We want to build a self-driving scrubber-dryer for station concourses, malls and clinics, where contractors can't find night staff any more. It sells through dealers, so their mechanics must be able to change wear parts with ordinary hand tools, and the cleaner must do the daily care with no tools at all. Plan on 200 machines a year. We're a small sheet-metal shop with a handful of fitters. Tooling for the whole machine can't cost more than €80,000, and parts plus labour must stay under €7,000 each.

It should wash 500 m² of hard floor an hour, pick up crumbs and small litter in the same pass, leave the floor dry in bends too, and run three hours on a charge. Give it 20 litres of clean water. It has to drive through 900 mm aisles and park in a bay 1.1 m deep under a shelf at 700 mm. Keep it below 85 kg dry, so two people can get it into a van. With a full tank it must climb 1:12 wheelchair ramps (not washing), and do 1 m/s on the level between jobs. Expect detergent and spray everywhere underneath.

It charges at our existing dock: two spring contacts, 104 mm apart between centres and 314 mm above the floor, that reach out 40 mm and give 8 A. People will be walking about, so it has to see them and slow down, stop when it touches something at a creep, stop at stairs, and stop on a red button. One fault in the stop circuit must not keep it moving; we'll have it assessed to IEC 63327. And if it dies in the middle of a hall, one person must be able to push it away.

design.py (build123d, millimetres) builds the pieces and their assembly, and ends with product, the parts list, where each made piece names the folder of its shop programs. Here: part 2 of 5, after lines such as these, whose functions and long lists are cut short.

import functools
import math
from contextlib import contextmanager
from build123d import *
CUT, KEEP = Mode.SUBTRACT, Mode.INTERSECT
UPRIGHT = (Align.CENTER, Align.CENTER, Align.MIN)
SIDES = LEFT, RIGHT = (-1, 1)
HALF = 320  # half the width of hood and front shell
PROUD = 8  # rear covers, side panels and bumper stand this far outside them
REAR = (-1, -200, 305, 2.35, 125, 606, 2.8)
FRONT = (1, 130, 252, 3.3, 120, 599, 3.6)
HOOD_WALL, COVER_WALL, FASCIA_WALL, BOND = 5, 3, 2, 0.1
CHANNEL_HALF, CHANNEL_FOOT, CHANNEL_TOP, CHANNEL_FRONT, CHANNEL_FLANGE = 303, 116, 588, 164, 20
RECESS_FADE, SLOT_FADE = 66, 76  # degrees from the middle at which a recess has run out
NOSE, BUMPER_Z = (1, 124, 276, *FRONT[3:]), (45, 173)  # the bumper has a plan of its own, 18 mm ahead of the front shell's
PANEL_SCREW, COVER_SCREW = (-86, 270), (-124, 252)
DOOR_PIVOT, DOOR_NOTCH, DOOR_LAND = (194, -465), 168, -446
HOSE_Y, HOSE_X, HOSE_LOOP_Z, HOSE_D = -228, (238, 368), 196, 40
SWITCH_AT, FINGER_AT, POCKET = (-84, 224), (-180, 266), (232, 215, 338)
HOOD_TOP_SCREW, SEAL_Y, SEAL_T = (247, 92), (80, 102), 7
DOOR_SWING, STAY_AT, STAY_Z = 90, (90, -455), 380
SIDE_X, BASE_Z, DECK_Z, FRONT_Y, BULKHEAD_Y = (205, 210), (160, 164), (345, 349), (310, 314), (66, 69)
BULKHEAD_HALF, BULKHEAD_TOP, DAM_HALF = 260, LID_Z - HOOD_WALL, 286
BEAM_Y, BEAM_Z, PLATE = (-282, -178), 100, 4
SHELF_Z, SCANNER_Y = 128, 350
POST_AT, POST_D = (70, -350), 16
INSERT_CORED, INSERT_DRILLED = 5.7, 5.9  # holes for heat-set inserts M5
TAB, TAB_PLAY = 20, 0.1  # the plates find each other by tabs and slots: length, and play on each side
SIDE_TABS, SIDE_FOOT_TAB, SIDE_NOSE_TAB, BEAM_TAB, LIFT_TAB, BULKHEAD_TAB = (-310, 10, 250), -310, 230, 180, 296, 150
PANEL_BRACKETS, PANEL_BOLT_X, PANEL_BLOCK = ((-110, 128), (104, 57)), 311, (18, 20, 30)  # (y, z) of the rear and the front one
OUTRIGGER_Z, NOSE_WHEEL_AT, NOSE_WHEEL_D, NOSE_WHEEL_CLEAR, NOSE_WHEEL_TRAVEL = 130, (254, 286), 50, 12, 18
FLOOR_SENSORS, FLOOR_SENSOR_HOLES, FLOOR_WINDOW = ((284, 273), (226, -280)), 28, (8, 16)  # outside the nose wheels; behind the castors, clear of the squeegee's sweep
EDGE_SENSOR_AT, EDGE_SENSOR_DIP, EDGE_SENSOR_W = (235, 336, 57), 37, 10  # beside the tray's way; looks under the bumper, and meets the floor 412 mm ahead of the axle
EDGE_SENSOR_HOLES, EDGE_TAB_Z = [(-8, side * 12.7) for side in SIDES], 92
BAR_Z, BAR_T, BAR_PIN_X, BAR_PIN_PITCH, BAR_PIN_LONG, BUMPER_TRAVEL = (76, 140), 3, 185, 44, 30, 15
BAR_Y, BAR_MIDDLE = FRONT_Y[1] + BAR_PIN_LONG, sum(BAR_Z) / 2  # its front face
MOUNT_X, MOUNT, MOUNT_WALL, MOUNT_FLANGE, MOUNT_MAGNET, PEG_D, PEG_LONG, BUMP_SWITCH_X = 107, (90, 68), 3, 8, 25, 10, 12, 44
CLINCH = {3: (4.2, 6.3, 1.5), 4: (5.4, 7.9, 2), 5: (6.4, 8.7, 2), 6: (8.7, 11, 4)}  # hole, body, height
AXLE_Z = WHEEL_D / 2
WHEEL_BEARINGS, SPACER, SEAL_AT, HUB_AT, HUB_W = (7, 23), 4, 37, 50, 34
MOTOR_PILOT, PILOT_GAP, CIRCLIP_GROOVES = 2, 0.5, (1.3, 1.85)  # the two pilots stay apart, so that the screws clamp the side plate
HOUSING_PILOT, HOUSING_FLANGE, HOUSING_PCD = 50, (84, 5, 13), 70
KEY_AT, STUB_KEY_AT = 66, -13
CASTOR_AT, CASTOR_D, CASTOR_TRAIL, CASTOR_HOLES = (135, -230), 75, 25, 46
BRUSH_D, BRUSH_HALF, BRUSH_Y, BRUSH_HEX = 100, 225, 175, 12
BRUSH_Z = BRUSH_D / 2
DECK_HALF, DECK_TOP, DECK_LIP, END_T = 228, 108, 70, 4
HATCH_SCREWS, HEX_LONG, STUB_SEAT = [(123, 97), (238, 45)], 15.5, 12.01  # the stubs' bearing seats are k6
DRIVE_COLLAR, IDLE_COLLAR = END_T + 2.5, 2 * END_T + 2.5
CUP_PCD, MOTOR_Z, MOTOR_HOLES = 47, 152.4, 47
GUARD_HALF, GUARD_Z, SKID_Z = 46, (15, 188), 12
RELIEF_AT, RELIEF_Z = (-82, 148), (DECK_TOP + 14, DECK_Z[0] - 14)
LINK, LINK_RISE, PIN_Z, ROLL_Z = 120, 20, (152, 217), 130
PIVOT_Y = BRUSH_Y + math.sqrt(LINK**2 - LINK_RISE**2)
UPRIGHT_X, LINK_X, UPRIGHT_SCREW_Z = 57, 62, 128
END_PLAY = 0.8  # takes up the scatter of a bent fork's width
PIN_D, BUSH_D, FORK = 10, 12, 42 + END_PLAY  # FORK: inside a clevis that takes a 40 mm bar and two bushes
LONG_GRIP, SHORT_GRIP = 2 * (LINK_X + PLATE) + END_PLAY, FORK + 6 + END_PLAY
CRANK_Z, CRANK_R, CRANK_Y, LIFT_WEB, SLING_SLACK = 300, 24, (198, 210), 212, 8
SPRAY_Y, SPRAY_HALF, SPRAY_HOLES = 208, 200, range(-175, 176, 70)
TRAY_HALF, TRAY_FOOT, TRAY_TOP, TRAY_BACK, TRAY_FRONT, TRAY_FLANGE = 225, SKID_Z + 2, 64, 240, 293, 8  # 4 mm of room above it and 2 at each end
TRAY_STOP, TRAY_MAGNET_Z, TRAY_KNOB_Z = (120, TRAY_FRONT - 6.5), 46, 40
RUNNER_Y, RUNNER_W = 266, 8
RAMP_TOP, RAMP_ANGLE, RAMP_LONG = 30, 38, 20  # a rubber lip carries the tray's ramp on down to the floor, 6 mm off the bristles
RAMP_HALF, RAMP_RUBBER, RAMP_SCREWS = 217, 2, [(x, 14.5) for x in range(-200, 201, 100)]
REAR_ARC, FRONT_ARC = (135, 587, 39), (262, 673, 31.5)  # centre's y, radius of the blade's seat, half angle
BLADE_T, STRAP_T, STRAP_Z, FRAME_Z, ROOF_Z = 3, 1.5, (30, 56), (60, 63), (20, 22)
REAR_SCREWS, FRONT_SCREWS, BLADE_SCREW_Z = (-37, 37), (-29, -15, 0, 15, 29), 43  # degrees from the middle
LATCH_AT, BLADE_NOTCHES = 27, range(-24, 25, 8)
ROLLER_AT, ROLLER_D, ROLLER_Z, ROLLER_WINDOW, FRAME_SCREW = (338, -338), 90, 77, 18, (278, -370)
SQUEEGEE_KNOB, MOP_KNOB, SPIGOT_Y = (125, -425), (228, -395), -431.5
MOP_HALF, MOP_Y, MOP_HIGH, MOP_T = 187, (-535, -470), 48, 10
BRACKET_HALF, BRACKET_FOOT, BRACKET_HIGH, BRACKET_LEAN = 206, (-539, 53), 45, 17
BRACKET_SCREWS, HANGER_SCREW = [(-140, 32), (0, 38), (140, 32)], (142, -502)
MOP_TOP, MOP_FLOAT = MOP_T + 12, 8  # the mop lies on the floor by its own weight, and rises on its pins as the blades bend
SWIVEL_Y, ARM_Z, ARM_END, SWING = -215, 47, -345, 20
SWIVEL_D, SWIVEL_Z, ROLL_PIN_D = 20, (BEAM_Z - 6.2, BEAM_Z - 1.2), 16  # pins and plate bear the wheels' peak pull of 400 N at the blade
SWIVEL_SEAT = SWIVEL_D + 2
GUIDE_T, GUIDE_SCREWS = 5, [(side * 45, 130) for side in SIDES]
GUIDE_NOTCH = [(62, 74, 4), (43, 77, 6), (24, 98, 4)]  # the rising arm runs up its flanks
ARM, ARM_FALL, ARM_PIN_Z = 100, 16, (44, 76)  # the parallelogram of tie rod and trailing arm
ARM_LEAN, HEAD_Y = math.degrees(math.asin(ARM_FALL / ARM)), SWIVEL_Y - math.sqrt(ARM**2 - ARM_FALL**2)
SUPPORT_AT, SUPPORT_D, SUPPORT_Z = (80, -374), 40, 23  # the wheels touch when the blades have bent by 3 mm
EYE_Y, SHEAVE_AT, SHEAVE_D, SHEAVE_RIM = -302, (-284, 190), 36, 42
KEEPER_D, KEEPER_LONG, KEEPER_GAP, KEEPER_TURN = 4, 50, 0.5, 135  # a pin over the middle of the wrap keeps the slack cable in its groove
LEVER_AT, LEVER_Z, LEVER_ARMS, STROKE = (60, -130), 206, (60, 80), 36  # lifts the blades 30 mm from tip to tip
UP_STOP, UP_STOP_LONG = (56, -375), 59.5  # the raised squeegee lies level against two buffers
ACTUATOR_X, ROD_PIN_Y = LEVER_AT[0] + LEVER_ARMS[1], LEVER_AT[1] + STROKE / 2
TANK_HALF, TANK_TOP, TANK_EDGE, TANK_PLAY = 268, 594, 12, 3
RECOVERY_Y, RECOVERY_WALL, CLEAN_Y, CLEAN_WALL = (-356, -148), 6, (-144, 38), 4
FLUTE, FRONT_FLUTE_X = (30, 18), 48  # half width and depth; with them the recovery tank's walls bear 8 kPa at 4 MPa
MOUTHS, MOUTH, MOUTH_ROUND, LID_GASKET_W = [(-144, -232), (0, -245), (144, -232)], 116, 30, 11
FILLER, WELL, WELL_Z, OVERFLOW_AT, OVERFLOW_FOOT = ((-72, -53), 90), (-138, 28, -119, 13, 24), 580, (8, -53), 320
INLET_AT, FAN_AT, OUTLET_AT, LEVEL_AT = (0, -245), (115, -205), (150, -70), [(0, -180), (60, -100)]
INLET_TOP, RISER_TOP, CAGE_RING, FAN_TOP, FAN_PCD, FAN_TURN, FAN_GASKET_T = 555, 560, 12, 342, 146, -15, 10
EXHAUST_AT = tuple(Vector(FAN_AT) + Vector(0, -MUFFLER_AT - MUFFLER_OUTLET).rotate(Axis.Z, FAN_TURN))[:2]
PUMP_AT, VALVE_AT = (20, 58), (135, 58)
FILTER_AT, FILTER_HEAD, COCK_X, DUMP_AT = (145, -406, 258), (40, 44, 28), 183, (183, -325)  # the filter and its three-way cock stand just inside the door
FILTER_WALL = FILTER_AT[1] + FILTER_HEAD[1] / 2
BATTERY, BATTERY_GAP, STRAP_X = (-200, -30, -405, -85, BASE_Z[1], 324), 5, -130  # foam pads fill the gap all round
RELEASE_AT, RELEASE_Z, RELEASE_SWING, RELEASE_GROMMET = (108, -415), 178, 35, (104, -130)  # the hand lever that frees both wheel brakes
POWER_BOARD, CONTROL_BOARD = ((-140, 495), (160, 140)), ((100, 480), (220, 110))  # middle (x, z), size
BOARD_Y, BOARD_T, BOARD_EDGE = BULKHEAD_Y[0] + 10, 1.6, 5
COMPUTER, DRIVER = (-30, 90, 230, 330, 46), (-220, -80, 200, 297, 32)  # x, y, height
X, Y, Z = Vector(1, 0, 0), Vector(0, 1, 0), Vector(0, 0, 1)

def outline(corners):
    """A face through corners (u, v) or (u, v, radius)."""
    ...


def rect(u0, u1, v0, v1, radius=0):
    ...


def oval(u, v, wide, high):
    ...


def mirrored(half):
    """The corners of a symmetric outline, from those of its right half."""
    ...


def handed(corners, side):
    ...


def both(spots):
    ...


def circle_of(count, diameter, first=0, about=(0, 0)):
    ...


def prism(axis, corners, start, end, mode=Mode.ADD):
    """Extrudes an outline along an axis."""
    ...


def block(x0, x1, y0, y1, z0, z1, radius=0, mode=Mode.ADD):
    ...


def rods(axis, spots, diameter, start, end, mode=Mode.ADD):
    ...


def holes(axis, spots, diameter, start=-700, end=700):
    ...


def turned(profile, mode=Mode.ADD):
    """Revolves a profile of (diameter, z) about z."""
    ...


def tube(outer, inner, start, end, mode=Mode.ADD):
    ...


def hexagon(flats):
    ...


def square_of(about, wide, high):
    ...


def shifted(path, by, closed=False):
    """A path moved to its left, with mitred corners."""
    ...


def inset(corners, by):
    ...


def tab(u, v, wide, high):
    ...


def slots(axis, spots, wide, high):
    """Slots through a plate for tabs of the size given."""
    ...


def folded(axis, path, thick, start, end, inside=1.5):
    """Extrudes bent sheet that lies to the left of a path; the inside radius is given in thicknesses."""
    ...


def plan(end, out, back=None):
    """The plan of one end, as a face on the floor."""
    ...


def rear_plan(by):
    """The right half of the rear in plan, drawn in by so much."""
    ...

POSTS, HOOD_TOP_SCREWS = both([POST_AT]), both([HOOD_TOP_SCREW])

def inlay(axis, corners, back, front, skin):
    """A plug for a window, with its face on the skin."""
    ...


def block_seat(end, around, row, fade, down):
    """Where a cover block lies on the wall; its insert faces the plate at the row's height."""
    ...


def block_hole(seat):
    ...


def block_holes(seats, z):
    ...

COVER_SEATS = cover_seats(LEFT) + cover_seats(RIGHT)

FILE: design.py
SHELL_SEATS = [block_seat(FRONT, a, (DECK_Z[1], 0, 0), 90, False) for a in (15, 68, 112, 165)]
STAY_SEAT = block_seat(REAR, 87, (STAY_Z, PROUD, 3.8), RECESS_FADE, True)
STAY_EYE = block_hole(STAY_SEAT)
STAY_SHUT, STAY_OPEN = (Vector(*STAY_AT, STAY_Z) - DOOR_PIVOT - (STAY_EYE - DOOR_PIVOT).rotate(Axis.Z, turn) for turn in (0, DOOR_SWING))
BAR_PINS = square_of((0, BAR_MIDDLE), 2 * BAR_PIN_X, BAR_PIN_PITCH)
HOUSING_SCREWS = circle_of(4, HOUSING_PCD, 45)
CASTOR_SCREWS = [spot for at in both([CASTOR_AT]) for spot in square_of(at, CASTOR_HOLES, CASTOR_HOLES)]
STOP_ANGLE = math.radians(SWING) + math.asin(15 / 40)  # the swivel plate's tail meets a screw's head 40 from the swivel
SWING_STOPS = both([(40 * math.sin(STOP_ANGLE), SWIVEL_Y - 40 * math.cos(STOP_ANGLE))])
PIVOTS = [(PIVOT_Y, z + LINK_RISE) for z in PIN_Z]
LIFT_SCREWS = square_of((0, CRANK_Z), 64, 50)
BEZEL_SCREWS = [(SWITCH_AT[0] + 4, SWITCH_AT[1] + side * 25) for side in SIDES]
BUMP_SWITCH_SCREWS = both([(10, BAR_Y + 20)])
SHELF_SCREWS = both([(BUMP_SWITCH_X + x, y) for x, y in BUMP_SWITCH_SCREWS])
FLOOR_SENSOR_SCREWS = [[(x, y + side * FLOOR_SENSOR_HOLES / 2) for side in SIDES] for x, y in FLOOR_SENSORS]
EDGE_SENSOR_SCREWS = [tuple(Vector(EDGE_SENSOR_AT[1:]) + Vector(at).rotate(Axis.Z, -EDGE_SENSOR_DIP))[:2] for at in EDGE_SENSOR_HOLES]
NOSE_CASTOR_SCREWS = [(0, side * 12) for side in SIDES]
OUTRIGGER_SCREWS = [(NOSE_WHEEL_AT[0], NOSE_WHEEL_AT[1] + y) for _, y in NOSE_CASTOR_SCREWS]
RELEASE_SCREWS = [(RELEASE_AT[0], RELEASE_AT[1] + side * 22) for side in SIDES]
SCANNER_SCREWS = both([(20, SCANNER_Y)])
STRAP_SCREW, STRAP_KEEPER = (STRAP_X, BATTERY[2] - BATTERY_GAP - 18), (STRAP_X, BATTERY[3] + BATTERY_GAP + 18)
ACTUATOR_SCREWS = square_of((ACTUATOR_X, -330), 24, 60)
PUMP_SCREWS = [(PUMP_AT[0] + side * 35, PUMP_AT[1]) for side in SIDES]
VALVE_SCREWS = [(VALVE_AT[0] + side * 10, VALVE_AT[1]) for side in SIDES]
FILTER_SCREWS, FILTER_FOOT_SCREWS = ([(FILTER_AT[0] + side * 14, at) for side in SIDES] for at in (FILTER_AT[2], FILTER_WALL - 18))
FAN_SCREWS = circle_of(3, FAN_PCD, 90 + FAN_TURN, FAN_AT)
COMPUTER_SCREWS, DRIVER_SCREWS = ([(x, (unit[2] + unit[3]) / 2) for x in (unit[0] - 8, unit[1] + 8)] for unit in (COMPUTER, DRIVER))
GROMMETS, BASE_GROMMETS, GROMMET_D = [(-170, 130), (-110, 130), (30, 130), (140, 130)], [*both([(52, 0)]), RELEASE_GROMMET], 44
NOSE_GROMMETS = both([(88, 180)])
LAMP_ROOM = (262, 303)  # heights between which the chassis clears the front lamps
SIDE_T, SIDE_MIDDLE = SIDE_X[1] - SIDE_X[0], sum(SIDE_X) / 2
BEAM_TABS = square_of((0, sum(BEAM_Y) / 2), 2 * BEAM_TAB, BEAM_Y[1] - BEAM_Y[0] - PLATE)
LIFT_TABS, BULKHEAD_TABS = both([(UPRIGHT_X + PLATE / 2, LIFT_TAB)]), both([(BULKHEAD_TAB, sum(BULKHEAD_Y) / 2)])


def board_holes(board):
    """Three mounting holes along each long edge, in the board's own coordinates."""
    return [(k * (board[1][0] / 2 - BOARD_EDGE), side * (board[1][1] / 2 - BOARD_EDGE)) for k in (-1, 0, 1) for side in SIDES]


def board_plane(board):
    return Plane((board[0][0], BOARD_Y, board[0][1]), (-1, 0, 0), (0, 1, 0))


BOARD_SCREWS = [(board[0][0] + u, board[0][1] + v) for board in (POWER_BOARD, CONTROL_BOARD) for u, v in board_holes(board)]


def make_side_plate():
    (back, _), (ahead, _) = PANEL_BRACKETS
    with BuildPart() as plate:
        foot = [(-345, BASE_Z[1]), (back - 2, BASE_Z[1]), (back - 2, 108, 4), (-62, 108, 10), (-50, 40, 16), (ahead + 2, 40, 4), (ahead + 2, 76, 4), (90, 100, 10)]
        prism("x", [*foot, (90, 245, 25), (262, 245, 45), (262, 122, 6), (FRONT_Y[0], 122, 4), (FRONT_Y[0], DECK_Z[0]), (-345, DECK_Z[0])], 0, SIDE_T)
        for corners in (*(tab(y, DECK_Z[0], TAB, 7) for y in SIDE_TABS), tab(SIDE_FOOT_TAB, BASE_Z[1], TAB, 7), tab(FRONT_Y[0], SIDE_NOSE_TAB, 7, TAB)):
            prism("x", corners, 0, SIDE_T)
        slots("x", PANEL_BRACKETS, PLATE, TAB)
        slots("x", [(NOSE_WHEEL_AT[1], OUTRIGGER_Z)], TAB, PLATE)
        for window in (rect(-315, -140, 195, 300, 20), rect(-30, 62, 195, 300, 20), oval(SWITCH_AT[0] + 4, SWITCH_AT[1], 54, 31)):
            prism("x", window, -1, 6, CUT)
        prism("x", rect(276, 330, *LAMP_ROOM, 6), -1, 6, CUT)
        holes("x", [(0, AXLE_Z)], HOUSING_PILOT + 0.2)
        holes("x", [(y, AXLE_Z + z) for y, z in HOUSING_SCREWS], 6.6)
        holes("x", PIVOTS, 18)  # the link pins go in through these
        holes("x", BEZEL_SCREWS, 4.5)
        holes("x", [PANEL_SCREW, COVER_SCREW], 5.5)
    return plate.part


def sensor_seat(k):
    """The window and the holes of the front or the rear floor sensors."""
    for at in both([FLOOR_SENSORS[k]]):
        prism("z", oval(*at, *FLOOR_WINDOW), -700, 700, CUT)
    holes("z", both(FLOOR_SENSOR_SCREWS[k]), CLINCH[3][0])


def make_base_plate():
    with BuildPart() as plate:
        prism("z", mirrored([*rear_plan(4), (HALF - 4, -112, 6), (SIDE_X[0], -112), (SIDE_X[0], 88)]), *BASE_Z)
        block(SIDE_X[1] + 3, 400, HOSE_Y - 30, 0, *BASE_Z, 12, CUT)
        block(-95, 95, -480, -400, *BASE_Z, 25, CUT)  # the suction hose swings in here
        holes("z", [DOOR_PIVOT], 34)
        holes("z", [(0, SWIVEL_Y)], SWIVEL_SEAT)
        prism("z", oval(0, EYE_Y - 4, 40, 16), *BASE_Z, CUT)  # and the lift cable here
        holes("z", BASE_GROMMETS, GROMMET_D)
        holes("z", [*block_holes(COVER_SEATS, BASE_Z[0]), STRAP_SCREW], CLINCH[5][0])
        holes("z", ACTUATOR_SCREWS + RELEASE_SCREWS + FILTER_FOOT_SCREWS, 5.5)
        holes("z", [DUMP_AT], 16)
        holes("z", [EXHAUST_AT], HOSE_D + 1)
        holes("z", [OVERFLOW_AT], 24)
        sensor_seat(1)
        slots("z", both([(SIDE_MIDDLE, SIDE_FOOT_TAB)]), SIDE_T, TAB)
        slots("z", BEAM_TABS, TAB, PLATE)
        holes("z", [STRAP_KEEPER], 6.2)
        holes("z", PUMP_SCREWS + VALVE_SCREWS, 4.5)
        holes("z", [LEVER_AT], 6.6)
    return plate.part


def make_tank_deck():
    with BuildPart() as deck:
        waist = CHANNEL_HALF - CHANNEL_FLANGE - 4
        prism("z", mirrored([(0, -492, 500), (242, -447, 190), (HALF - 4, -288, 340), (HALF - 4, -112, 6), (294, -112), (294, 60, 6), (waist, 80, 6), (waist, 174), (CHANNEL_HALF - 1, 174, 5), (CHANNEL_HALF - 1, 346, 125), (0, 378, 900)]), *DECK_Z)
        holes("z", [DOOR_PIVOT], 50)
        block(-36, 36, -474, -468, *DECK_Z, 2, CUT)  # the door lock's cam turns up into this slot
        holes("z", [INLET_AT, (HOSE_X[0], HOSE_Y)], 50)  # the tanks meet their rails before a pipe meets its hole
        holes("z", [FAN_AT], 78)
        holes("z", [OUTLET_AT, *LEVEL_AT], 44)
        holes("z", [OVERFLOW_AT], 32)
        holes("z", [RELIEF_AT], CLINCH[5][0])
        slots("z", both([(SIDE_MIDDLE, y) for y in SIDE_TABS]), SIDE_T, TAB)
        slots("z", LIFT_TABS, PLATE, TAB)
        slots("z", BULKHEAD_TABS, TAB, 3)
        holes("z", GROMMETS, GROMMET_D)
        holes("z", block_holes(COVER_SEATS, DECK_Z[0]) + block_holes(SHELL_SEATS, DECK_Z[1]) + POSTS, 5.5)
        holes("z", COMPUTER_SCREWS + DRIVER_SCREWS, CLINCH[4][0])
        for x in (0, 175):
            block(x - 20, x + 20, 325 + 20 * (x == 0), 400, *DECK_Z, 10, CUT)  # cable ways
        for side in SIDES:
            block(side * 268, side * 400, 255, 400, *DECK_Z, 10, CUT)
        with Locations(*[(x, y, DECK_Z[1]) for x, y in FAN_SCREWS]):
            CounterSinkHole(2.25, 4.5, PLATE, 90)
    return deck.part


def make_bulkhead():
    with BuildPart() as wall:
        folded("x", [(BULKHEAD_Y[1], DECK_Z[1]), (BULKHEAD_Y[1], BULKHEAD_TOP - 3), (102, BULKHEAD_TOP - 3)], 3, -BULKHEAD_HALF, BULKHEAD_HALF)
        prism("y", mirrored([(DAM_HALF, DECK_Z[1]), (DAM_HALF, DECK_Z[1] + 36, 6)]), *BULKHEAD_Y)  # keeps water on the deck from the electronics
        for at in BULKHEAD_TABS:
            prism("z", tab(*at, TAB, 3), DECK_Z[0] + 0.5, DECK_Z[1])
        holes("y", BOARD_SCREWS, STANDOFF)
        holes("z", HOOD_TOP_SCREWS, CLINCH[5][0])
    return wall.part


def make_front_plate():
    with BuildPart() as plate:
        half = EDGE_SENSOR_AT[0] + 7
        wing = [(half, OUTRIGGER_Z - 2, 3), (270, OUTRIGGER_Z - 2, 3), (270, OUTRIGGER_Z + 8, 3), (SIDE_X[1], 162, 6)]
        prism("y", mirrored([(half, BAR_Z[0] - 2, 6), *wing, (SIDE_X[1], DECK_Z[0])]), *FRONT_Y)
        for side in SIDES:
            prism("y", handed(rect(198, 230, *LAMP_ROOM, 6), side), *FRONT_Y, CUT)
        holes("y", both([(120, 280)]), 50)
        holes("y", NOSE_GROMMETS, GROMMET_D)
        holes("y", BAR_PINS, 6.1)
        slots("y", both([(SIDE_MIDDLE, SIDE_NOSE_TAB)]), SIDE_T, TAB)
        slots("y", [(0, SHELF_Z - PLATE / 2)], TAB, PLATE)
        slots("y", both([(EDGE_SENSOR_AT[0] - PLATE / 2, EDGE_TAB_Z)]), PLATE, TAB)
    return plate.part


def make_outrigger():
    """Carries a nose castor and a floor sensor."""
    with BuildPart() as plate:
        prism("z", [(SIDE_X[1], 262), (250, 251, 10), (292, 251, 6), (292, 293, 6), (270, FRONT_Y[0]), (SIDE_X[1], FRONT_Y[0])], -PLATE / 2, PLATE / 2)
        prism("z", tab(SIDE_X[1], NOSE_WHEEL_AT[1], 9, TAB), -PLATE / 2, PLATE / 2)
        holes("z", OUTRIGGER_SCREWS, 6.6)
        sensor_seat(0)
    return plate.part


def make_sensor_bracket():
    with BuildPart() as bracket:
        (back, low), (ahead, high) = ([round(v) for v in at] for at in EDGE_SENSOR_SCREWS)
        top = EDGE_TAB_Z + TAB / 2 + 4
        prism("x", [(FRONT_Y[1], low - 7, 6), (back + 5, low - 7, 6), (ahead + 7, high - 4, 6), (ahead + 7, high + 6, 6), (back, top, 6), (FRONT_Y[1], top)], -PLATE / 2, PLATE / 2)
        prism("x", tab(FRONT_Y[1], EDGE_TAB_Z, 7, TAB), -PLATE / 2, PLATE / 2)
        holes("x", EDGE_SENSOR_SCREWS, CLINCH[3][0])
    return bracket.part


def make_panel_bracket():
    """Takes a kick on a side panel into the chassis."""
    with BuildPart() as bracket:
        half = PANEL_BLOCK[2] / 2
        prism("y", [(SIDE_X[1], -half), (HALF - 0.5, -half, 4), (HALF - 0.5, half, 4), (SIDE_X[1], half)], -PLATE / 2, PLATE / 2)
        prism("y", tab(SIDE_X[1], 0, 9, TAB), -PLATE / 2, PLATE / 2)
        holes("y", [(PANEL_BOLT_X, 0)], 5.5)
    return bracket.part


def make_panel_block():
    deep, long, high = PANEL_BLOCK
    with BuildPart() as part:
        block(-deep / 2, deep / 2, -high / 2, high / 2, -long, 0)
        holes("z", [(0, 0)], INSERT_DRILLED)
    return part.part


def make_scanner_shelf():
    with BuildPart() as shelf:
        wing = [(32, BAR_Y + 4, 2), (BUMP_SWITCH_X + 15, BAR_Y + 4, 3), (BUMP_SWITCH_X + 15, SCANNER_Y + 26, 6)]
        prism("z", mirrored([(32, FRONT_Y[1]), *wing]), SHELF_Z - PLATE, SHELF_Z)
        prism("z", tab(0, FRONT_Y[1], TAB, 7), SHELF_Z - PLATE, SHELF_Z)
        holes("z", SCANNER_SCREWS + SHELF_SCREWS, 3.4)
    return shelf.part


def make_castor_beam():
    with BuildPart() as beam:
        folded("x", [(BEAM_Y[0], BASE_Z[0]), (BEAM_Y[0], BEAM_Z), (BEAM_Y[1], BEAM_Z), (BEAM_Y[1], BASE_Z[0])], PLATE, -200, 200)
        for at in BEAM_TABS:
            prism("z", tab(*at, TAB, PLATE), BASE_Z[0], BASE_Z[1] - 0.5)
        holes("z", CASTOR_SCREWS + SWING_STOPS, CLINCH[6][0])
        holes("y", GUIDE_SCREWS, CLINCH[5][0], BEAM_Y[0], BEAM_Y[0] + PLATE)
        holes("z", [(0, SWIVEL_Y)], SWIVEL_SEAT)
    return beam.part


def make_lift_frame():
    with BuildPart() as frame:
        half = UPRIGHT_X + PLATE
        folded("z", [(-half, FRONT_Y[0]), (-half, LIFT_WEB), (half, LIFT_WEB), (half, FRONT_Y[0])], PLATE, 158, DECK_Z[0])
        prism("x", [(200, 150), (282, 150), (245, 182), (200, 182)], -70, 70, CUT)
        for at in LIFT_TABS:
            prism("z", tab(*at, PLATE, TAB), DECK_Z[0], DECK_Z[1] - 0.5)
        holes("x", PIVOTS, PIN_D + 0.2)
        holes("x", [(246, CRANK_Z)], 30)
        holes("y", [(0, CRANK_Z)], 16)
        holes("y", LIFT_SCREWS, 5.5)
    return frame.part


def make_gusset():
    """Braces a side plate against its wheel's moment."""
    with BuildPart() as gusset:
        prism("y", [(0, 0), (-60, 0), (-60, -8, 4), (-8, -75, 4), (0, -75)], -PLATE / 2, PLATE / 2)
    return gusset.part


def make_rail():
    """Locates the tanks and the battery."""
    with BuildPart() as rail:
        folded("y", [(0, 36), (0, 0), (20, 0)], 3, -110, 110)
    return rail.part


def clevis(pin_z, half, cheek=None):
    """An upright fork of 3 mm sheet, with its pin along x."""
    cheek = cheek or mirrored([(half, -1), (half, pin_z + 12, 8)])
    top = max(corner[1] for corner in cheek)
    folded("y", [(-FORK / 2 - 3, top), (-FORK / 2 - 3, 0), (FORK / 2 + 3, 0), (FORK / 2 + 3, top)], 3, -half, half)
    prism("x", cheek, -30, 30, KEEP)
    holes("x", [(0, pin_z)], PIN_D + 0.2)


SHEAVE_HIGH = SHEAVE_AT[1] - BASE_Z[1]
KEEPER_AT = circle_of(1, SHEAVE_RIM + 2 * KEEPER_GAP + KEEPER_D, KEEPER_TURN, (0, SHEAVE_HIGH))[0]


def make_sheave_bracket():
    half, ear = 12, 23
    top = SHEAVE_HIGH + ear
    with BuildPart() as bracket:
        clevis(SHEAVE_HIGH, ear, [(half, -1), (half, top, 20), (-ear, top, 6), (-ear, SHEAVE_HIGH, 6), (-half, 16, 6), (-half, -1)])
        holes("x", [KEEPER_AT], KEEPER_D)
    return bracket.part


def tapped_post(long):
    with BuildPart() as post:
        tube(POST_D, 0, 0, long)
        for end in (0, long):
            tube(5, 0, end - 16, end + 16, CUT)
    return post.part


def make_hood_post():
    return tapped_post(BULKHEAD_TOP - DECK_Z[1])


def make_panel_post():
    return tapped_post(HALF - SIDE_X[1])


def make_cover_post():
    return tapped_post(HALF + PROUD - COVER_WALL - SIDE_X[1])


def make_stop_post():
    with BuildPart() as post:
        tube(POST_D, 0, 0, UP_STOP_LONG)
    return post.part


def make_battery_strap():
    back, front, foot, top = BATTERY[2] - BATTERY_GAP, BATTERY[3] + BATTERY_GAP, BATTERY[4], BATTERY[5] + BATTERY_GAP
    with BuildPart() as strap:
        folded("x", [(back - 28, foot), (back, foot), (back, top), (front, top), (front, foot), (front + 28, foot)], 2, STRAP_X - 20, STRAP_X + 20)
        holes("z", [STRAP_SCREW], 5.5)
        prism("z", oval(STRAP_X, STRAP_KEEPER[1] + 10, 9, 30), foot, foot + 2, CUT)
    return strap.part


def make_battery_pad():
    with BuildPart() as pad:
        block(-60, 60, -12, 12, 0, SEAL_T)
    return pad.part


def make_filter_bracket():
    x, _, z = FILTER_AT
    with BuildPart() as bracket:
        folded("x", [(FILTER_WALL - 28, BASE_Z[1]), (FILTER_WALL + 3, BASE_Z[1]), (FILTER_WALL + 3, z + 16)], 3, x - 23, x + 23)
        holes("y", FILTER_SCREWS, 4.5)
        holes("y", [(x, z)], 14)
        holes("z", FILTER_FOOT_SCREWS, CLINCH[5][0])
    return bracket.part


def make_stay_post():
    high = STAY_Z - DECK_Z[1]
    with BuildPart() as post:
        tube(POST_D, 0, 0, high)
        tube(5, 0, high - 12, high, CUT)
    return post.part


def make_door_stay():
    """The end of its slot takes the open door's load off the hinges."""
    with BuildPart() as stay:
        block(-8, STAY_OPEN.length + 11, -8, 8, 0, 2, 8)
        block(STAY_SHUT.length - 5, STAY_OPEN.length + 3, -3.2, 3.2, 0, 2, 3.2, CUT)
        holes("z", [(0, 0)], 6.2)
    return stay.part


def make_lock_tongue():
    with BuildPart() as tongue:
        block(-8, 8, -8, 32, 0, 2, 5)
        block(-4.1, 4.1, -4.1, 4.1, 0, 2, mode=CUT)
    return tongue.part


def make_bumper_spring():
    """0.9 N/mm and 8 N as fitted: the four give way at 40 N."""
    with BuildPart() as spring:
        tube(12, 10, 0, BAR_PIN_LONG - BAR_T)
    return spring.part


def make_bumper_bar():
    with BuildPart() as bar:
        notch = [(36, BAR_Z[1], 3), (36, SHELF_Z - PLATE - 4, 4)]
        prism("y", mirrored([(BAR_PIN_X + 11, BAR_Z[0], 8), (BAR_PIN_X + 11, BAR_Z[1], 8), *notch]), BAR_Y - BAR_T, BAR_Y)
        holes("y", BAR_PINS[-1:], 8.5)
        for x, z in BAR_PINS[:-1]:  # it hangs on the upper pins, and can tilt or give at one end without binding
            prism("y", oval(x, z, 9.5, 8.5 if z > BAR_MIDDLE else 11.5), BAR_Y - BAR_T, BAR_Y, CUT)
        holes("y", square_of((0, BAR_MIDDLE), 2 * MOUNT_X, BAR_PIN_PITCH), PEG_D + 0.4)
    return bar.part


def behind_bumper(by):
    return Pos(Z=-70) * Solid.extrude(plan(NOSE, PROUD - COVER_WALL - BOND - by), (0, 0, 140))


def make_bumper_mount():
    """A cup, bonded inside the bumper by its flange. Two pegs and two magnets hold it on the bar, so that the bumper pulls off without a tool."""
    floor = Plane((MOUNT_X, BAR_Y, 0), X, Y)
    corners = rect(-MOUNT[0] / 2, MOUNT[0] / 2, -MOUNT[1] / 2, MOUNT[1] / 2, 8)
    with BuildPart() as mount:
        add(inlay(floor, inset(corners, -MOUNT_FLANGE), 0, 70, behind_bumper(0)))
        add(behind_bumper(MOUNT_WALL), mode=CUT)
        extrude(floor * outline(corners), 70, dir=Y, taper=-1)
        add(behind_bumper(0), mode=KEEP)
        extrude(floor.offset(MOUNT_WALL) * outline(inset(corners, MOUNT_WALL)), 70, dir=Y, taper=-1, mode=CUT)
        with Locations(floor), GridLocations(2 * MOUNT_MAGNET, 0, 2, 1):
            Cone(13.2, 12.6, 4 + MOUNT_WALL, align=UPRIGHT)
            Cone(10.2, 10.1, 4, align=UPRIGHT, mode=CUT)  # magnet 20 x 4
        pegs = [(0, side * BAR_PIN_PITCH / 2) for side in SIDES]
        with Locations(floor.offset(-PEG_LONG)), Locations(*pegs):
            Cone(PEG_D / 2 - 0.15, PEG_D / 2, PEG_LONG, align=UPRIGHT)
        chamfer(mount.edges().group_by(Axis.Y)[0], 1.5)
        with Locations(floor.offset(MOUNT_WALL - PEG_LONG)), Locations(*pegs):
            Cone(2.2, 2.5, PEG_LONG, align=UPRIGHT, mode=CUT)
    return mount.part


# ---------------------------------------------------------------- wheel drives: z runs outward from the side plate's inner face
def make_wheel_housing():
    flange, low, high = HOUSING_FLANGE
    with BuildPart() as housing:
        face, seat = MOTOR_PILOT + PILOT_GAP, WHEEL_BEARINGS[0]
        outside = [(HOUSING_PILOT - 1, face), (HOUSING_PILOT, face + 0.5), (HOUSING_PILOT, low), (flange, low), (flange, high), (54, high, 1), (54, 46), (52, 47)]
        groove = [(42, seat), (44.5, seat), (44.5, seat - CIRCLIP_GROOVES[1]), (42, seat - CIRCLIP_GROOVES[1])]  # DIN 472-42
        inside = [(28, 47), (28, SEAL_AT + 7), (37, SEAL_AT + 7), (37, 35.5), (38, 35), (42, 35), *groove, (42, face + 0.5), (43, face)]  # 6004 bearings, H7; seal 25 x 37 x 7
        turned(outside + inside)
        holes("z", HOUSING_SCREWS, 6.6)
    return housing.part


def make_axle():
    end, seat, groove = HUB_AT + HUB_W - 0.5, WHEEL_BEARINGS[0], WHEEL_BEARINGS[0] - CIRCLIP_GROOVES[0]
    with BuildPart() as axle:
        stub = [(0, -25), (13, -25), (14, -24.5), (14, -1), (19, -1), (20, -0.5), (20, groove), (19, groove), (19, seat), (20, seat)]  # groove for DIN 471-20
        turned([*stub, (20, 35), (24, 35), (25, 35.5), (25, HUB_AT - 1), (24, HUB_AT), (20, HUB_AT), (20, end - 0.5), (19, end), (0, end)])
        tube(8, 0, end - 16, end, CUT)
        prism("x", oval(0, KEY_AT, 6, 22), 6.5, 12, CUT)  # DIN 6885 A 6 x 6
        prism("x", oval(0, STUB_KEY_AT, 5, 16), 4, 8, CUT)  # DIN 6885 A 5 x 5
    return axle.part


def make_inner_spacer():
    with BuildPart() as spacer:
        tube(25, 20.2, 0, SPACER)
    return spacer.part


def make_outer_spacer():
    with BuildPart() as spacer:
        tube(41, 36, 0, SPACER)
    return spacer.part

# ---------------------------------------------------------------- brush deck
DECK_SECTION = [(116, 25), (116, DECK_TOP), (220, DECK_TOP), (246, DECK_LIP), (TRAY_FRONT + 3, DECK_LIP)]
RAMP = Plane((0, TRAY_BACK, RAMP_TOP), -X, Z.rotate(Axis.X, RAMP_ANGLE))  # the ramp's underside; y runs down it
TRAY_SECTION = [tuple(RAMP.from_local_coords((0, RAMP_LONG)))[1:], (TRAY_BACK, RAMP_TOP), (TRAY_BACK, TRAY_FOOT), (TRAY_FRONT, TRAY_FOOT), (TRAY_FRONT, TRAY_TOP - 1), (TRAY_FRONT + TRAY_FLANGE, TRAY_TOP - 1)]
CUP_SCREWS = circle_of(3, CUP_PCD, 90)
MOTOR_SCREWS = square_of((BRUSH_Y, MOTOR_Z), MOTOR_HOLES, MOTOR_HOLES)
GUARD_SCREWS = [(BRUSH_Y + side * (GUARD_HALF + 8), 80) for side in SIDES]


def make_brush_housing():
    with BuildPart() as housing:
        folded("x", DECK_SECTION[::-1], 2, -DECK_HALF, DECK_HALF)
        holes("z", [(x, SPRAY_Y) for x in SPRAY_HOLES], 5)
        holes("z", [RELIEF_AT], 5.3)
        slots("z", both([TRAY_STOP]), TAB, 3)
    return housing.part


def cup_seat():
    holes("x", [(BRUSH_Y, BRUSH_Z)], 24)
    holes("x", [(BRUSH_Y + y, BRUSH_Z + z) for y, z in CUP_SCREWS], 4)


def end_plate(drive):
    tower = [(BRUSH_Y + GUARD_HALF, GUARD_Z[1], 12), (BRUSH_Y - GUARD_HALF, GUARD_Z[1], 12), (BRUSH_Y - GUARD_HALF, DECK_TOP + 5)]
    with BuildPart() as plate:
        prism("x", [(111, SKID_Z, 10), (298, SKID_Z, 10), (304, SKID_Z + 10, 5), (304, DECK_LIP + 5, 5), (250, DECK_LIP + 5), (BRUSH_Y + GUARD_HALF, DECK_TOP + 7), *tower * drive, (111, DECK_TOP + 5, 5)], 0, END_T)
        slots("x", [(RUNNER_Y, SKID_Z - TAB_PLAY)], TAB, 4)  # sets the runner's height
        if drive:
            cup_seat()
            holes("x", GUARD_SCREWS, 4)
            holes("x", [(BRUSH_Y, MOTOR_Z)], 28)
            for spot in MOTOR_SCREWS:
                prism("x", oval(*spot, 4.5, 9), 0, END_T, CUT)  # slots, to tension the belt
        else:
            prism("x", oval(BRUSH_Y, 0, BRUSH_D + 4, 2 * BRUSH_D + 4), 0, END_T, CUT)  # the brush is drawn out through this
            holes("x", HATCH_SCREWS, 5)
    return plate.part


def make_drive_end_plate():
    return end_plate(True)


def make_idle_end_plate():
    return end_plate(False)


def make_brush_hatch():
    with BuildPart() as hatch:
        prism("x", [(113, 18, 5), (248, 18, 5), (248, 68, 10), (218, DECK_TOP, 10), (113, DECK_TOP, 5)], 0, END_T)
        cup_seat()
        holes("x", HATCH_SCREWS, 5.3)
    return hatch.part


def make_relief_spring():
    """Takes 35 N of the deck's weight off the bristles, which leaves them 45 N; it hangs on the motor's side, so that the brush presses evenly."""
    with BuildPart() as spring:
        tube(14, 10.8, 0, RELIEF_Z[1] - RELIEF_Z[0])
    return spring.part


def make_bearing_cup():
    with BuildPart() as cup:
        turned([(29, 0), (58, 0), (58, 4), (36, 4, 1), (36, 18.5), (35, 19), (24, 19), (24, 16), (28, 16), (28, 0.5)])  # two stainless 6001-2RS bearings, H7
        holes("z", CUP_SCREWS, 4.5)
    return cup.part


def brush_stub(length, collar):
    """z runs outward from the end plate's outer face."""
    tip = -collar - HEX_LONG
    with BuildPart() as stub:
        turned([(0, tip), (10, tip), (16, tip + 3), (16, 0), (STUB_SEAT, 0), (STUB_SEAT, 16), (9, 16), (9, 17.2), (12, 17.2), (12, length - 0.5), (11, length), (0, length)])
        prism("z", outline(rect(-10, 10, -10, 10)) - outline(hexagon(BRUSH_HEX - 0.1)), tip, -collar, CUT)
        if length > 30:
            block(5.5, 7, -7, 7, 22, length, mode=CUT)  # flat for the pulley's set screw
    return stub.part


def make_drive_stub():
    return brush_stub(39, DRIVE_COLLAR)


def make_idle_stub():
    return brush_stub(20, IDLE_COLLAR)


def make_belt_guard():
    face, corners = -DECK_HALF - END_T, [(BRUSH_Y + u, z, r) for u, z, r in mirrored([(GUARD_HALF, GUARD_Z[0], 30), (GUARD_HALF, GUARD_Z[1], 12)])]
    with BuildPart() as guard:
        prism("x", corners, face, face - 44)
        prism("x", oval(BRUSH_Y, GUARD_SCREWS[0][1], 2 * GUARD_HALF + 30, 16), face, face - 4)
        prism("x", inset(corners, 1.6), face, face - 42.4, CUT)
        holes("x", GUARD_SCREWS, 4.5)
    return guard.part


def make_roll_clevis():
    with BuildPart() as part:
        clevis(ROLL_Z - DECK_TOP, 20)
    return part.part


def make_pivot_block():
    with BuildPart() as part:
        block(-UPRIGHT_X, UPRIGHT_X, BRUSH_Y - 20, BRUSH_Y + 20, DECK_TOP + 6, DECK_TOP + 56)
        holes("x", [(BRUSH_Y, PIN_Z[0])], PIN_D + 0.2)
        holes("y", [(0, ROLL_Z)], BUSH_D)
        for side in SIDES:
            holes("x", [(BRUSH_Y, UPRIGHT_SCREW_Z)], 5, side * UPRIGHT_X, side * (UPRIGHT_X - 16))
    return part.part


def make_upright():
    with BuildPart() as part:
        prism("x", rect(BRUSH_Y - 13, BRUSH_Y + 13, UPRIGHT_SCREW_Z - 11, PIN_Z[1] + 13, 12), 0, PLATE)
        holes("x", [(BRUSH_Y, z) for z in PIN_Z], PIN_D + 0.2)
        holes("x", [(BRUSH_Y, UPRIGHT_SCREW_Z)], 5.5)
    return part.part


def make_swing_link():
    with BuildPart() as link:
        prism("z", oval(LINK / 2, 0, LINK + 24, 24), 0, PLATE)
        holes("z", [(0, 0), (LINK, 0)], BUSH_D)
    return link.part


def clip_end(at, way):
    """A pin's end with its groove for a DIN 6799-8 clip, which bears at the height given."""
    d = PIN_D - 0.04
    return [(across_, at + way * z) for across_, z in ((d, 0), (8, 0), (8, 1.1), (d, 1.1), (d, 3.5), (d - 1, 4), (0, 4))]


def pin(grip):
    with BuildPart() as part:
        turned(clip_end(-grip / 2, -1)[::-1] + clip_end(grip / 2, 1))
    return part.part


def make_long_pin():
    return pin(LONG_GRIP)


def make_short_pin():
    return pin(SHORT_GRIP)


def make_crank():
    """z points aft from the face toward the motor; the roller stands at -y."""
    thick = CRANK_Y[1] - CRANK_Y[0]
    with BuildPart() as crank:
        turned([(12, 0), (59, 0), (60, 0.5), (60, thick - 0.5), (59, thick), (12, thick)])
        holes("z", [(0, -CRANK_R)], 6)
        holes("x", [(0, thick / 2)], 5, 0, 31)
    return crank.part


def wheel_profile(d, wide, edge):
    """A plain wheel for an 8 mm shoulder screw."""
    return [(8.1, 0.1), (d, 0.1, edge), (d, wide - 0.1, edge), (8.1, wide - 0.1)]


def make_crank_roller():
    with BuildPart() as roller:
        turned(wheel_profile(20, 30, 1))
        tube(22, 16, CRANK_Y[0] - BRUSH_Y - 1.5, CRANK_Y[0] - BRUSH_Y + 1.5, CUT)  # for the sling's eye
    return roller.part


def make_spray_bar():
    with BuildPart() as bar:
        rods("x", [(0, 0)], 10, -SPRAY_HALF, SPRAY_HALF)
        holes("x", [(0, 0)], 8)
        holes("z", [(x, 0) for x in SPRAY_HOLES], 1.2, -6, 0)
    return bar.part


def make_debris_tray():
    with BuildPart() as tray:
        folded("x", TRAY_SECTION, 1, -TRAY_HALF, TRAY_HALF)
        holes("z", [(x, y) for x in range(-200, 201, 25) for y in (254, 278)], 3, TRAY_FOOT - 1, TRAY_FOOT + 2)  # drain the debris
        holes("y", [(0, TRAY_KNOB_Z)], 5.3)
        holes(RAMP, RAMP_SCREWS, 3.4, -1, 2)
    return tray.part


def make_tray_lip():
    """Trails on the floor: litter passes under it, and what the brush throws runs up it into the tray."""
    long = math.floor(RAMP_TOP / math.sin(math.radians(RAMP_ANGLE)) - RAMP_RUBBER / math.tan(math.radians(RAMP_ANGLE)))
    with BuildPart() as lip:
        block(-RAMP_HALF, RAMP_HALF, 9, long, -RAMP_RUBBER, 0)
        holes("z", RAMP_SCREWS, 3.4)
    return lip.part


def make_lip_strap():
    with BuildPart() as strap:
        block(-RAMP_HALF, RAMP_HALF, 9, RAMP_LONG, -RAMP_RUBBER - 3, -RAMP_RUBBER, 2)
        holes("z", RAMP_SCREWS, 3)
    return strap.part


def make_tray_runner():
    with BuildPart() as runner:
        prism("z", [(0, -28), (-RUNNER_W, -22, 2), (-RUNNER_W, 22, 2), (0, 28)], SKID_Z, TRAY_FOOT)
        prism("z", tab(0, 0, 7, TAB), SKID_Z, TRAY_FOOT)
    return runner.part


def make_tray_stop():
    """Hangs inside the tray; its magnet draws the tray's front wall home."""
    with BuildPart() as stop:
        prism("y", mirrored([(14, TRAY_MAGNET_Z - 10, 8), (14, DECK_LIP - 2)]), -1.5, 1.5)
        prism("y", tab(0, DECK_LIP - 2, TAB, 4), -1.5, 1.5)
    return stop.part


def make_tray_end():
    with BuildPart() as end:
        nose = [(TRAY_FRONT - 22, TRAY_TOP, 5), (TRAY_BACK - 16, 28, 3), (TRAY_BACK - 16, TRAY_FOOT + 4, 2), (TRAY_BACK, TRAY_FOOT, 5)]  # leads the tray in over its runners
        prism("x", [*nose, (TRAY_FRONT, TRAY_FOOT, 2.5), (TRAY_FRONT, TRAY_TOP, 2.5)], 0, 1)
    return end.part


# ---------------------------------------------------------------- squeegee, mop and their lift
def on_arc(arc, degrees, out=0.0, z=0.0):
    """A place on a blade's seat: z points outward from the arc's centre, x along the blade."""
    s, c = math.sin(math.radians(degrees)), math.cos(math.radians(degrees))
    return Plane((s * (arc[1] + out), arc[0] - c * (arc[1] + out), z), (c, s, 0), (s, -c, 0))


def arc_corners(arc, out, past):
    """An arc about the middle and its run-out at the right tip, as two corners."""
    half = arc[2] - 1
    tip = on_arc(arc, half, out).from_local_coords((past, 0, 0))
    return [(0, arc[0] - (arc[1] + out) / math.cos(math.radians(half)), arc[1] + out), (tip.X, tip.Y, 5)]


# Curved strips: arc, offsets from the blade's seat, heights, ends in degrees, holes in degrees, their size
STRIPS = {
    "rear wall": (REAR_ARC, (-PLATE, 0), (ROOF_Z[1], FRAME_Z[0]), (-38.5, 38.5), REAR_SCREWS, 4),
    "front wall": (FRONT_ARC, (0, PLATE), (ROOF_Z[1], FRAME_Z[0]), (-31, 31), FRONT_SCREWS, 4),
    "rear blade": (REAR_ARC, (0, BLADE_T), (0, FRAME_Z[0]), (-40, 40), REAR_SCREWS, 4.5),
    "front blade": (FRONT_ARC, (-BLADE_T, 0), (0, FRAME_Z[0]), (-31.5, 31.5), FRONT_SCREWS, 4.5),
    "long strap": (REAR_ARC, (BLADE_T, BLADE_T + STRAP_T), STRAP_Z, (-38, LATCH_AT - 0.5), REAR_SCREWS[:-1], 4.5),
    "short strap": (REAR_ARC, (BLADE_T, BLADE_T + STRAP_T), STRAP_Z, (LATCH_AT + 0.5, 38), REAR_SCREWS[-1:], 4.5),
    "front strap": (FRONT_ARC, (-BLADE_T - STRAP_T, -BLADE_T), STRAP_Z, (-30.5, 30.5), FRONT_SCREWS, 4.5),
}
NOTCH, ROLLER_WINDOWS = (6, 8), circle_of(6, 48, 30)


def strip(name, notches=()):
    arc, out, high, ends, spots, d = STRIPS[name]
    with BuildPart() as part:
        start = on_arc(arc, ends[0])
        section = Plane(start.origin, start.z_dir, -start.x_dir) * outline(rect(*out, *high))
        revolve(section, Axis((0, arc[0], 0), (0, 0, 1)), ends[1] - ends[0])
        for degrees in spots:
            holes(on_arc(arc, degrees), [(0, BLADE_SCREW_Z)], d, -8, 8)
        for degrees in notches:
            prism(on_arc(arc, degrees), rect(-NOTCH[0] / 2, NOTCH[0] / 2, -1, NOTCH[1]), -8, 8, CUT)
    return part.part


def make_rear_wall():
    return strip("rear wall")


def make_front_wall():
    return strip("front wall")


def make_rear_blade():
    return strip("rear blade")


def make_front_blade():
    return strip("front blade", BLADE_NOTCHES)


def make_long_strap():
    return strip("long strap")


def make_short_strap():
    return strip("short strap")


def make_front_strap():
    return strip("front strap")


def make_squeegee_frame():
    with BuildPart() as frame:
        prism("z", mirrored(arc_corners(REAR_ARC, 5, 14) + arc_corners(FRONT_ARC, -9, 20)[::-1]), *FRAME_Z)
        rods("z", both([ROLLER_AT]), 28, *FRAME_Z)
        holes("z", [(0, SPIGOT_Y)], 32.3)
        holes("z", both([FRAME_SCREW]), 6)
    return frame.part


def make_chamber_roof():  # keeps the air between the blades low and fast enough to carry water
    with BuildPart() as roof:
        prism("z", mirrored(arc_corners(REAR_ARC, -0.5, 11) + arc_corners(FRONT_ARC, 0.5, 10)[::-1]), *ROOF_Z)
        holes("z", [(0, SPIGOT_Y)], 29)
    return roof.part


def make_suction_spigot():
    with BuildPart() as spigot:
        tube(32, 29, ROOF_Z[1], FRAME_Z[1] + 36)  # for a hose of 32 bore
    return spigot.part


def make_roller_boss():
    high = ROLLER_Z - FRAME_Z[1]
    with BuildPart() as boss:
        turned([(6, 0), (18, 0), (18, high - 0.5), (17, high), (6, high)])
    return boss.part


def make_guide_roller():
    with BuildPart() as roller:
        turned([*wheel_profile(ROLLER_D, 20, 5)[:3], (70, 19.9), (70, 16), (26, 16), (26, 19.9), (8.1, 19.9)])
        holes("z", ROLLER_WINDOWS, ROLLER_WINDOW)
    return roller.part


def make_carrier():
    x, y = SUPPORT_AT
    with BuildPart() as carrier:
        prism("z", mirrored([(28, -334, 3), (28, -352, 4), (x - 12, -352, 2), (x - 12, -398, 3), (146, -398, 8), (146, -440, 8), (24, -446, 5), (24, -410, 8)]), FRAME_Z[1], FRAME_Z[1] + 3)
        folded("y", [(x, 9), (x, FRAME_Z[1] + 3), (-x, FRAME_Z[1] + 3), (-x, 9)], 3, y - 15, y + 15)
        prism("x", oval(y, SUPPORT_Z + 1, 6.2, 12), -x, x, CUT)  # slots, to follow the blades' wear
        for u, v in both([SQUEEGEE_KNOB]):
            prism("z", oval(u, v - 15, 9, 39), FRAME_Z[1], FRAME_Z[1] + 3, CUT)  # open: a squeegee that snags pulls out
        holes("z", ROLL_BLOCK_SCREWS, 4.5)
    return carrier.part


ROLL_BLOCK_SCREWS = square_of((0, ARM_END - 20), 26, 24)


def make_support_wheel():
    with BuildPart() as wheel:
        turned(wheel_profile(SUPPORT_D, 16, 3))
    return wheel.part


def make_roll_block():
    with BuildPart() as part:
        block(-20, 20, ARM_END - 39.8, ARM_END - 0.2, FRAME_Z[1] - 30, FRAME_Z[1])
        holes("y", [(0, ARM_Z)], ROLL_PIN_D)
        holes("z", ROLL_BLOCK_SCREWS, 3.3)
    return part.part


def make_trailing_arm():
    with BuildPart() as arm:
        block(-20, 20, -ARM - 12, 12, -10, 10)
        holes("x", [(0, 0), (-ARM, 0)], BUSH_D)
        holes("z", [(0, EYE_Y - SWIVEL_Y)], 5)
    return arm.part


def make_arm_head():  # stays upright as it rises; the carrier rolls until it meets its top edge
    half, (low, high) = FORK / 2 + 3, (z - ARM_FALL for z in ARM_PIN_Z)
    with BuildPart() as head:
        folded("z", [(-half, HEAD_Y + 12), (-half, ARM_END), (half, ARM_END), (half, HEAD_Y + 12)], 3, low - 12, high + 12)
        step_down = [(HEAD_Y - 14, high + 12, 4), (HEAD_Y - 14, FRAME_Z[1] - 1.2, 2), (ARM_END - 1, FRAME_Z[1] - 1.2)]
        prism("x", [(ARM_END - 1, low - 12), (HEAD_Y + 12, low - 12, 8), (HEAD_Y + 12, high + 12, 8), *step_down], -30, 30, KEEP)
        holes("x", [(HEAD_Y, low), (HEAD_Y, high)], PIN_D + 0.2)
        holes("y", [(0, ARM_Z)], ROLL_PIN_D + 0.2)
    return head.part


def make_swivel_yoke():
    half, foot = FORK / 2 + 3, ARM_PIN_Z[0] - 12
    with BuildPart() as yoke:
        folded("z", [(half, -14), (half, 22), (-half, 22), (-half, -14)], 3, foot, SWIVEL_Z[0])
        prism("x", [(-14, foot, 8), (23, foot), (23, SWIVEL_Z[0]), (-14, SWIVEL_Z[0])], -30, 30, KEEP)
        holes("x", [(0, z) for z in ARM_PIN_Z], PIN_D + 0.2)
    return yoke.part


def make_swivel_plate():  # its tail ends the swing
    with BuildPart() as plate:
        prism("z", mirrored([(10, -42, 3), (10, -28, 5), (FORK / 2 + 3, -17, 3), (FORK / 2 + 3, 22, 7.5)]), *SWIVEL_Z)
        holes("z", [(0, 0)], SWIVEL_D + 0.2)
    return plate.part


def make_swivel_pin():
    d, foot, seat = SWIVEL_D - 0.04, SWIVEL_Z[0] - 3, BASE_Z[1] + 1.05
    with BuildPart() as part:
        groove = [(d, seat), (19, seat), (19, seat + CIRCLIP_GROOVES[0]), (d, seat + CIRCLIP_GROOVES[0])]  # DIN 471-20
        turned([(0, foot), (d, foot), *groove, (d, seat + 4), (d - 2, seat + 5), (0, seat + 5)])
    return part.part


def make_roll_pin():  # its collar is welded inside the arm head and spreads the squeegee's moment
    d, seat = ROLL_PIN_D - 0.1, 40
    with BuildPart() as part:
        groove = [(d, seat), (12, seat), (12, seat + 1.4), (d, seat + 1.4)]  # DIN 6799-12
        turned([(0, -7), (28, -7), (28, -3), (d, -3), *groove, (d, seat + 4), (d - 2, seat + 5), (0, seat + 5)])
    return part.part


def make_centring_guide():  # brings the squeegee to the middle as it rises, so that its roller stays clear of the drain hose
    with BuildPart() as guide:
        prism("y", mirrored([*GUIDE_NOTCH[::-1], (GUIDE_NOTCH[0][0], GUIDE_SCREWS[0][1] + 12, 6)]), BEAM_Y[0] - GUIDE_T, BEAM_Y[0])
        holes("y", GUIDE_SCREWS, 5.5)
    return guide.part


def make_sheave():
    half = (FORK - END_PLAY) / 2
    with BuildPart() as sheave:
        side = [(PIN_D + 0.1, half), (18, half), (18, 5, 1), (SHEAVE_RIM, 5), (SHEAVE_RIM, 1.5), (SHEAVE_D - 2, 1.5)]
        turned(side + [(d, -z, *r) for d, z, *r in side[::-1]])
    return sheave.part


def make_lift_lever():
    short, long = LEVER_ARMS
    with BuildPart() as lever:
        prism("z", [(-short - 9, -8, 7), (0, -14, 30), (long + 13, -9, 8), (long + 13, 9, 8), (0, 14, 30), (-short - 9, 8, 7)], 0, PLATE)
        holes("z", [(0, 0)], BUSH_D)
        holes("z", [(-short, 0)], 5)  # for the lift cable's fork end
        prism("z", oval(long + 2.5, 0, 13, 6.2), 0, PLATE, CUT)
    return lever.part


def make_lever_post():
    high = LEVER_Z - 1 - BASE_Z[1]
    with BuildPart() as post:
        tube(25, 0, 0, high)
        tube(6, 0, 0, 14, CUT)
        tube(8, 0, high - 16, high, CUT)
        tube(5, 0, 0, high, CUT)
    return post.part


MOP_PLANE = Plane((0, *BRACKET_FOOT), (1, 0, 0), (0, math.sin(math.radians(BRACKET_LEAN)), math.cos(math.radians(BRACKET_LEAN))))
MOP_FACE = Plane(MOP_PLANE.origin, (1, 0, 0), -MOP_PLANE.y_dir)  # the bracket's rear face


def on_mop(forward, up):
    return tuple(MOP_PLANE.from_local_coords((0, forward, up)))[1:]


def make_mop_bracket():
    half, front, foot = BRACKET_HALF, MOP_KNOB[1] + 15, FRAME_Z[1]
    with BuildPart() as bracket:
        folded(MOP_PLANE, [(-half, 12), (-half, 0), (half, 0), (half, 12)], 2, 0, BRACKET_HIGH)
        for side in SIDES:
            prism("x", [on_mop(12, BRACKET_HIGH), on_mop(12, 0), (-492, 50, 6), (-474, foot + 7, 6), (front, foot + 7), (front, 92, 5)], side * (half - 2), side * half)
            folded("y", handed([(half - 2, foot + 12), (half - 2, foot), (MOP_KNOB[0] + 16, foot)], side)[::side], 2, front - 30, front)
        prism(MOP_FACE, mirrored([(75, -5), (42, 28, 30)]), -3, 1, CUT)
        holes(MOP_FACE, BRACKET_SCREWS, 4.5, -3, 1)
        holes("z", both([MOP_KNOB]), 9)
    return bracket.part


def make_mop_hanger():
    x, y = HANGER_SCREW
    foot, top = MOP_TOP + MOP_FLOAT, MOP_TOP + 20
    with BuildPart() as hanger:
        prism(MOP_FACE, mirrored([(0, 32), (95, 32), (105, 24), (150, 24, 4), (150, 44, 4)]), -15, -2)
        for side in SIDES:
            prism(MOP_FACE, handed(rect(6, 112, 20, 41), side), -16, -5, CUT)
        for side in SIDES:
            prism("x", [on_mop(15, 42), on_mop(15, 24), on_mop(4, 24), (y - 5, 56), (y - 5, foot), (y + 8, foot), (y + 8, top), (y + 5, 62)], side * (x - 26), side * (x - 8))
            block(side * (x - 26), side * (x + 9), y - 8, y + 8, foot, top)
        holes(MOP_FACE, BRACKET_SCREWS, 3.3, -16, 0)
        holes("z", both([HANGER_SCREW]), 8.5)
    return hanger.part


def make_mop_plate():
    with BuildPart() as plate:
        block(-MOP_HALF - 14, MOP_HALF + 14, MOP_Y[0], MOP_Y[1] + 2, MOP_T, MOP_TOP, 8)
        holes("z", both([HANGER_SCREW]), 6)
    return plate.part


def make_mop_pad():
    back, radius = MOP_Y[0] - MOP_HIGH / 2, MOP_HIGH / 2
    with BuildPart() as pad:
        path = [(MOP_Y[0] + 20, MOP_HIGH), (back, MOP_HIGH, radius), (back, 0, radius), (MOP_Y[1], 0)]
        prism("x", path + shifted(path, MOP_T)[::-1], -MOP_HALF, MOP_HALF)
    return pad.part


# ---------------------------------------------------------------- tanks and air path
def flute(x, y, way):
    """A groove down a tank's wall, as corners of its plan; way is +1 on the rear wall and -1 on the front one."""
    half, deep = FLUTE
    return [(x + way * u, y + way * v, r) for u, v, r in ((-half, 0, 20), (deep - half, deep, 12), (half - deep, deep, 12), (half, 0, 20))]


RECOVERY_PLAN = mirrored([*flute(POST_AT[0], RECOVERY_Y[0], 1), (TANK_HALF, RECOVERY_Y[0], 110), (TANK_HALF, RECOVERY_Y[1], 20), *flute(FRONT_FLUTE_X, RECOVERY_Y[1], -1)])
CLEAN_PLAN = rect(-TANK_HALF, TANK_HALF, *CLEAN_Y, 20)
RECOVERY_PORTS = [(INLET_AT, 32), ((HOSE_X[0], HOSE_Y), 32), (FAN_AT, 40), (LEVEL_AT[0], 22)]
CLEAN_PORTS = [(OUTLET_AT, 22), (LEVEL_AT[1], 22), (OVERFLOW_AT, 16)]


def mouth(x, y, out=0):
    half = MOUTH / 2 + out
    return rect(x - half, x + half, y - half, y + half, max(MOUTH_ROUND + out, 6))


def tank_body(corners, wall, well=None):
    with BuildPart() as body:
        prism("z", inset(corners, wall), DECK_Z[1] + wall, TANK_TOP - wall)
        fillet([edge for face in body.faces().filter_by(Axis.Z) for edge in face.edges()], TANK_EDGE - wall)
        if well:
            prism("z", inset(rect(*well), -wall), WELL_Z - wall, TANK_TOP, CUT)
            fillet(body.faces().filter_by(Axis.Z).sort_by(Axis.Z)[1].edges(), 5 + wall)
            fillet(body.faces().filter_by(Axis.Z).sort_by(Axis.Z)[2].inner_wires()[0].edges(), 8 - wall)
    return body.part


def make_recovery_tank():
    """The bridges between its three mouths tie the long walls together."""
    with BuildPart() as tank:
        add(tank_body(RECOVERY_PLAN, 0))
        add(tank_body(RECOVERY_PLAN, RECOVERY_WALL), mode=CUT)
        for at in MOUTHS:
            prism("z", mouth(*at), TANK_TOP - 8, TANK_TOP, CUT)
        for at, d in RECOVERY_PORTS:
            holes("z", [at], d, DECK_Z[1], DECK_Z[1] + 8)
    return tank.part


def make_clean_tank():
    """Holds 20 litres below its filler. What is spilt or slops over runs from the well down the overflow, ahead of the squeegee."""
    with BuildPart() as tank:
        add(tank_body(CLEAN_PLAN, 0, WELL))
        add(tank_body(CLEAN_PLAN, CLEAN_WALL, WELL), mode=CUT)
        for at, d in (FILLER, CLEAN_PORTS[-1]):
            holes("z", [at], d, WELL_Z - 6, WELL_Z)
        for at, d in CLEAN_PORTS:
            holes("z", [at], d, DECK_Z[1], DECK_Z[1] + 6)
    return tank.part


def make_overflow_pipe():
    with BuildPart() as pipe:
        tube(16, 12, OVERFLOW_FOOT, WELL_Z)
    return pipe.part


def make_filler_cap():
    d = FILLER[1]
    with BuildPart() as cap:
        turned([(0, -16), (d - 2, -16), (d - 0.6, -12), (d - 0.6, 0), (d + 14, 0), (d + 14, 2.5), (d - 4, 2.5), (d - 4, -14), (0, -14)])
        block(1 - d / 2, d / 2 - 1, -1.5, 1.5, -15, 2.5)
        holes("z", [(0, 20)], 2)  # vent
    return cap.part


def make_inlet_pipe():
    with BuildPart() as pipe:
        tube(32, 28, 315, INLET_TOP)
    return pipe.part


def make_drain_spigot():
    with BuildPart() as pipe:
        tube(32, 28, 305, DECK_Z[1] + RECOVERY_WALL)
    return pipe.part


def make_air_riser():
    with BuildPart() as pipe:
        tube(40, 36, DECK_Z[1], RISER_TOP)
    return pipe.part
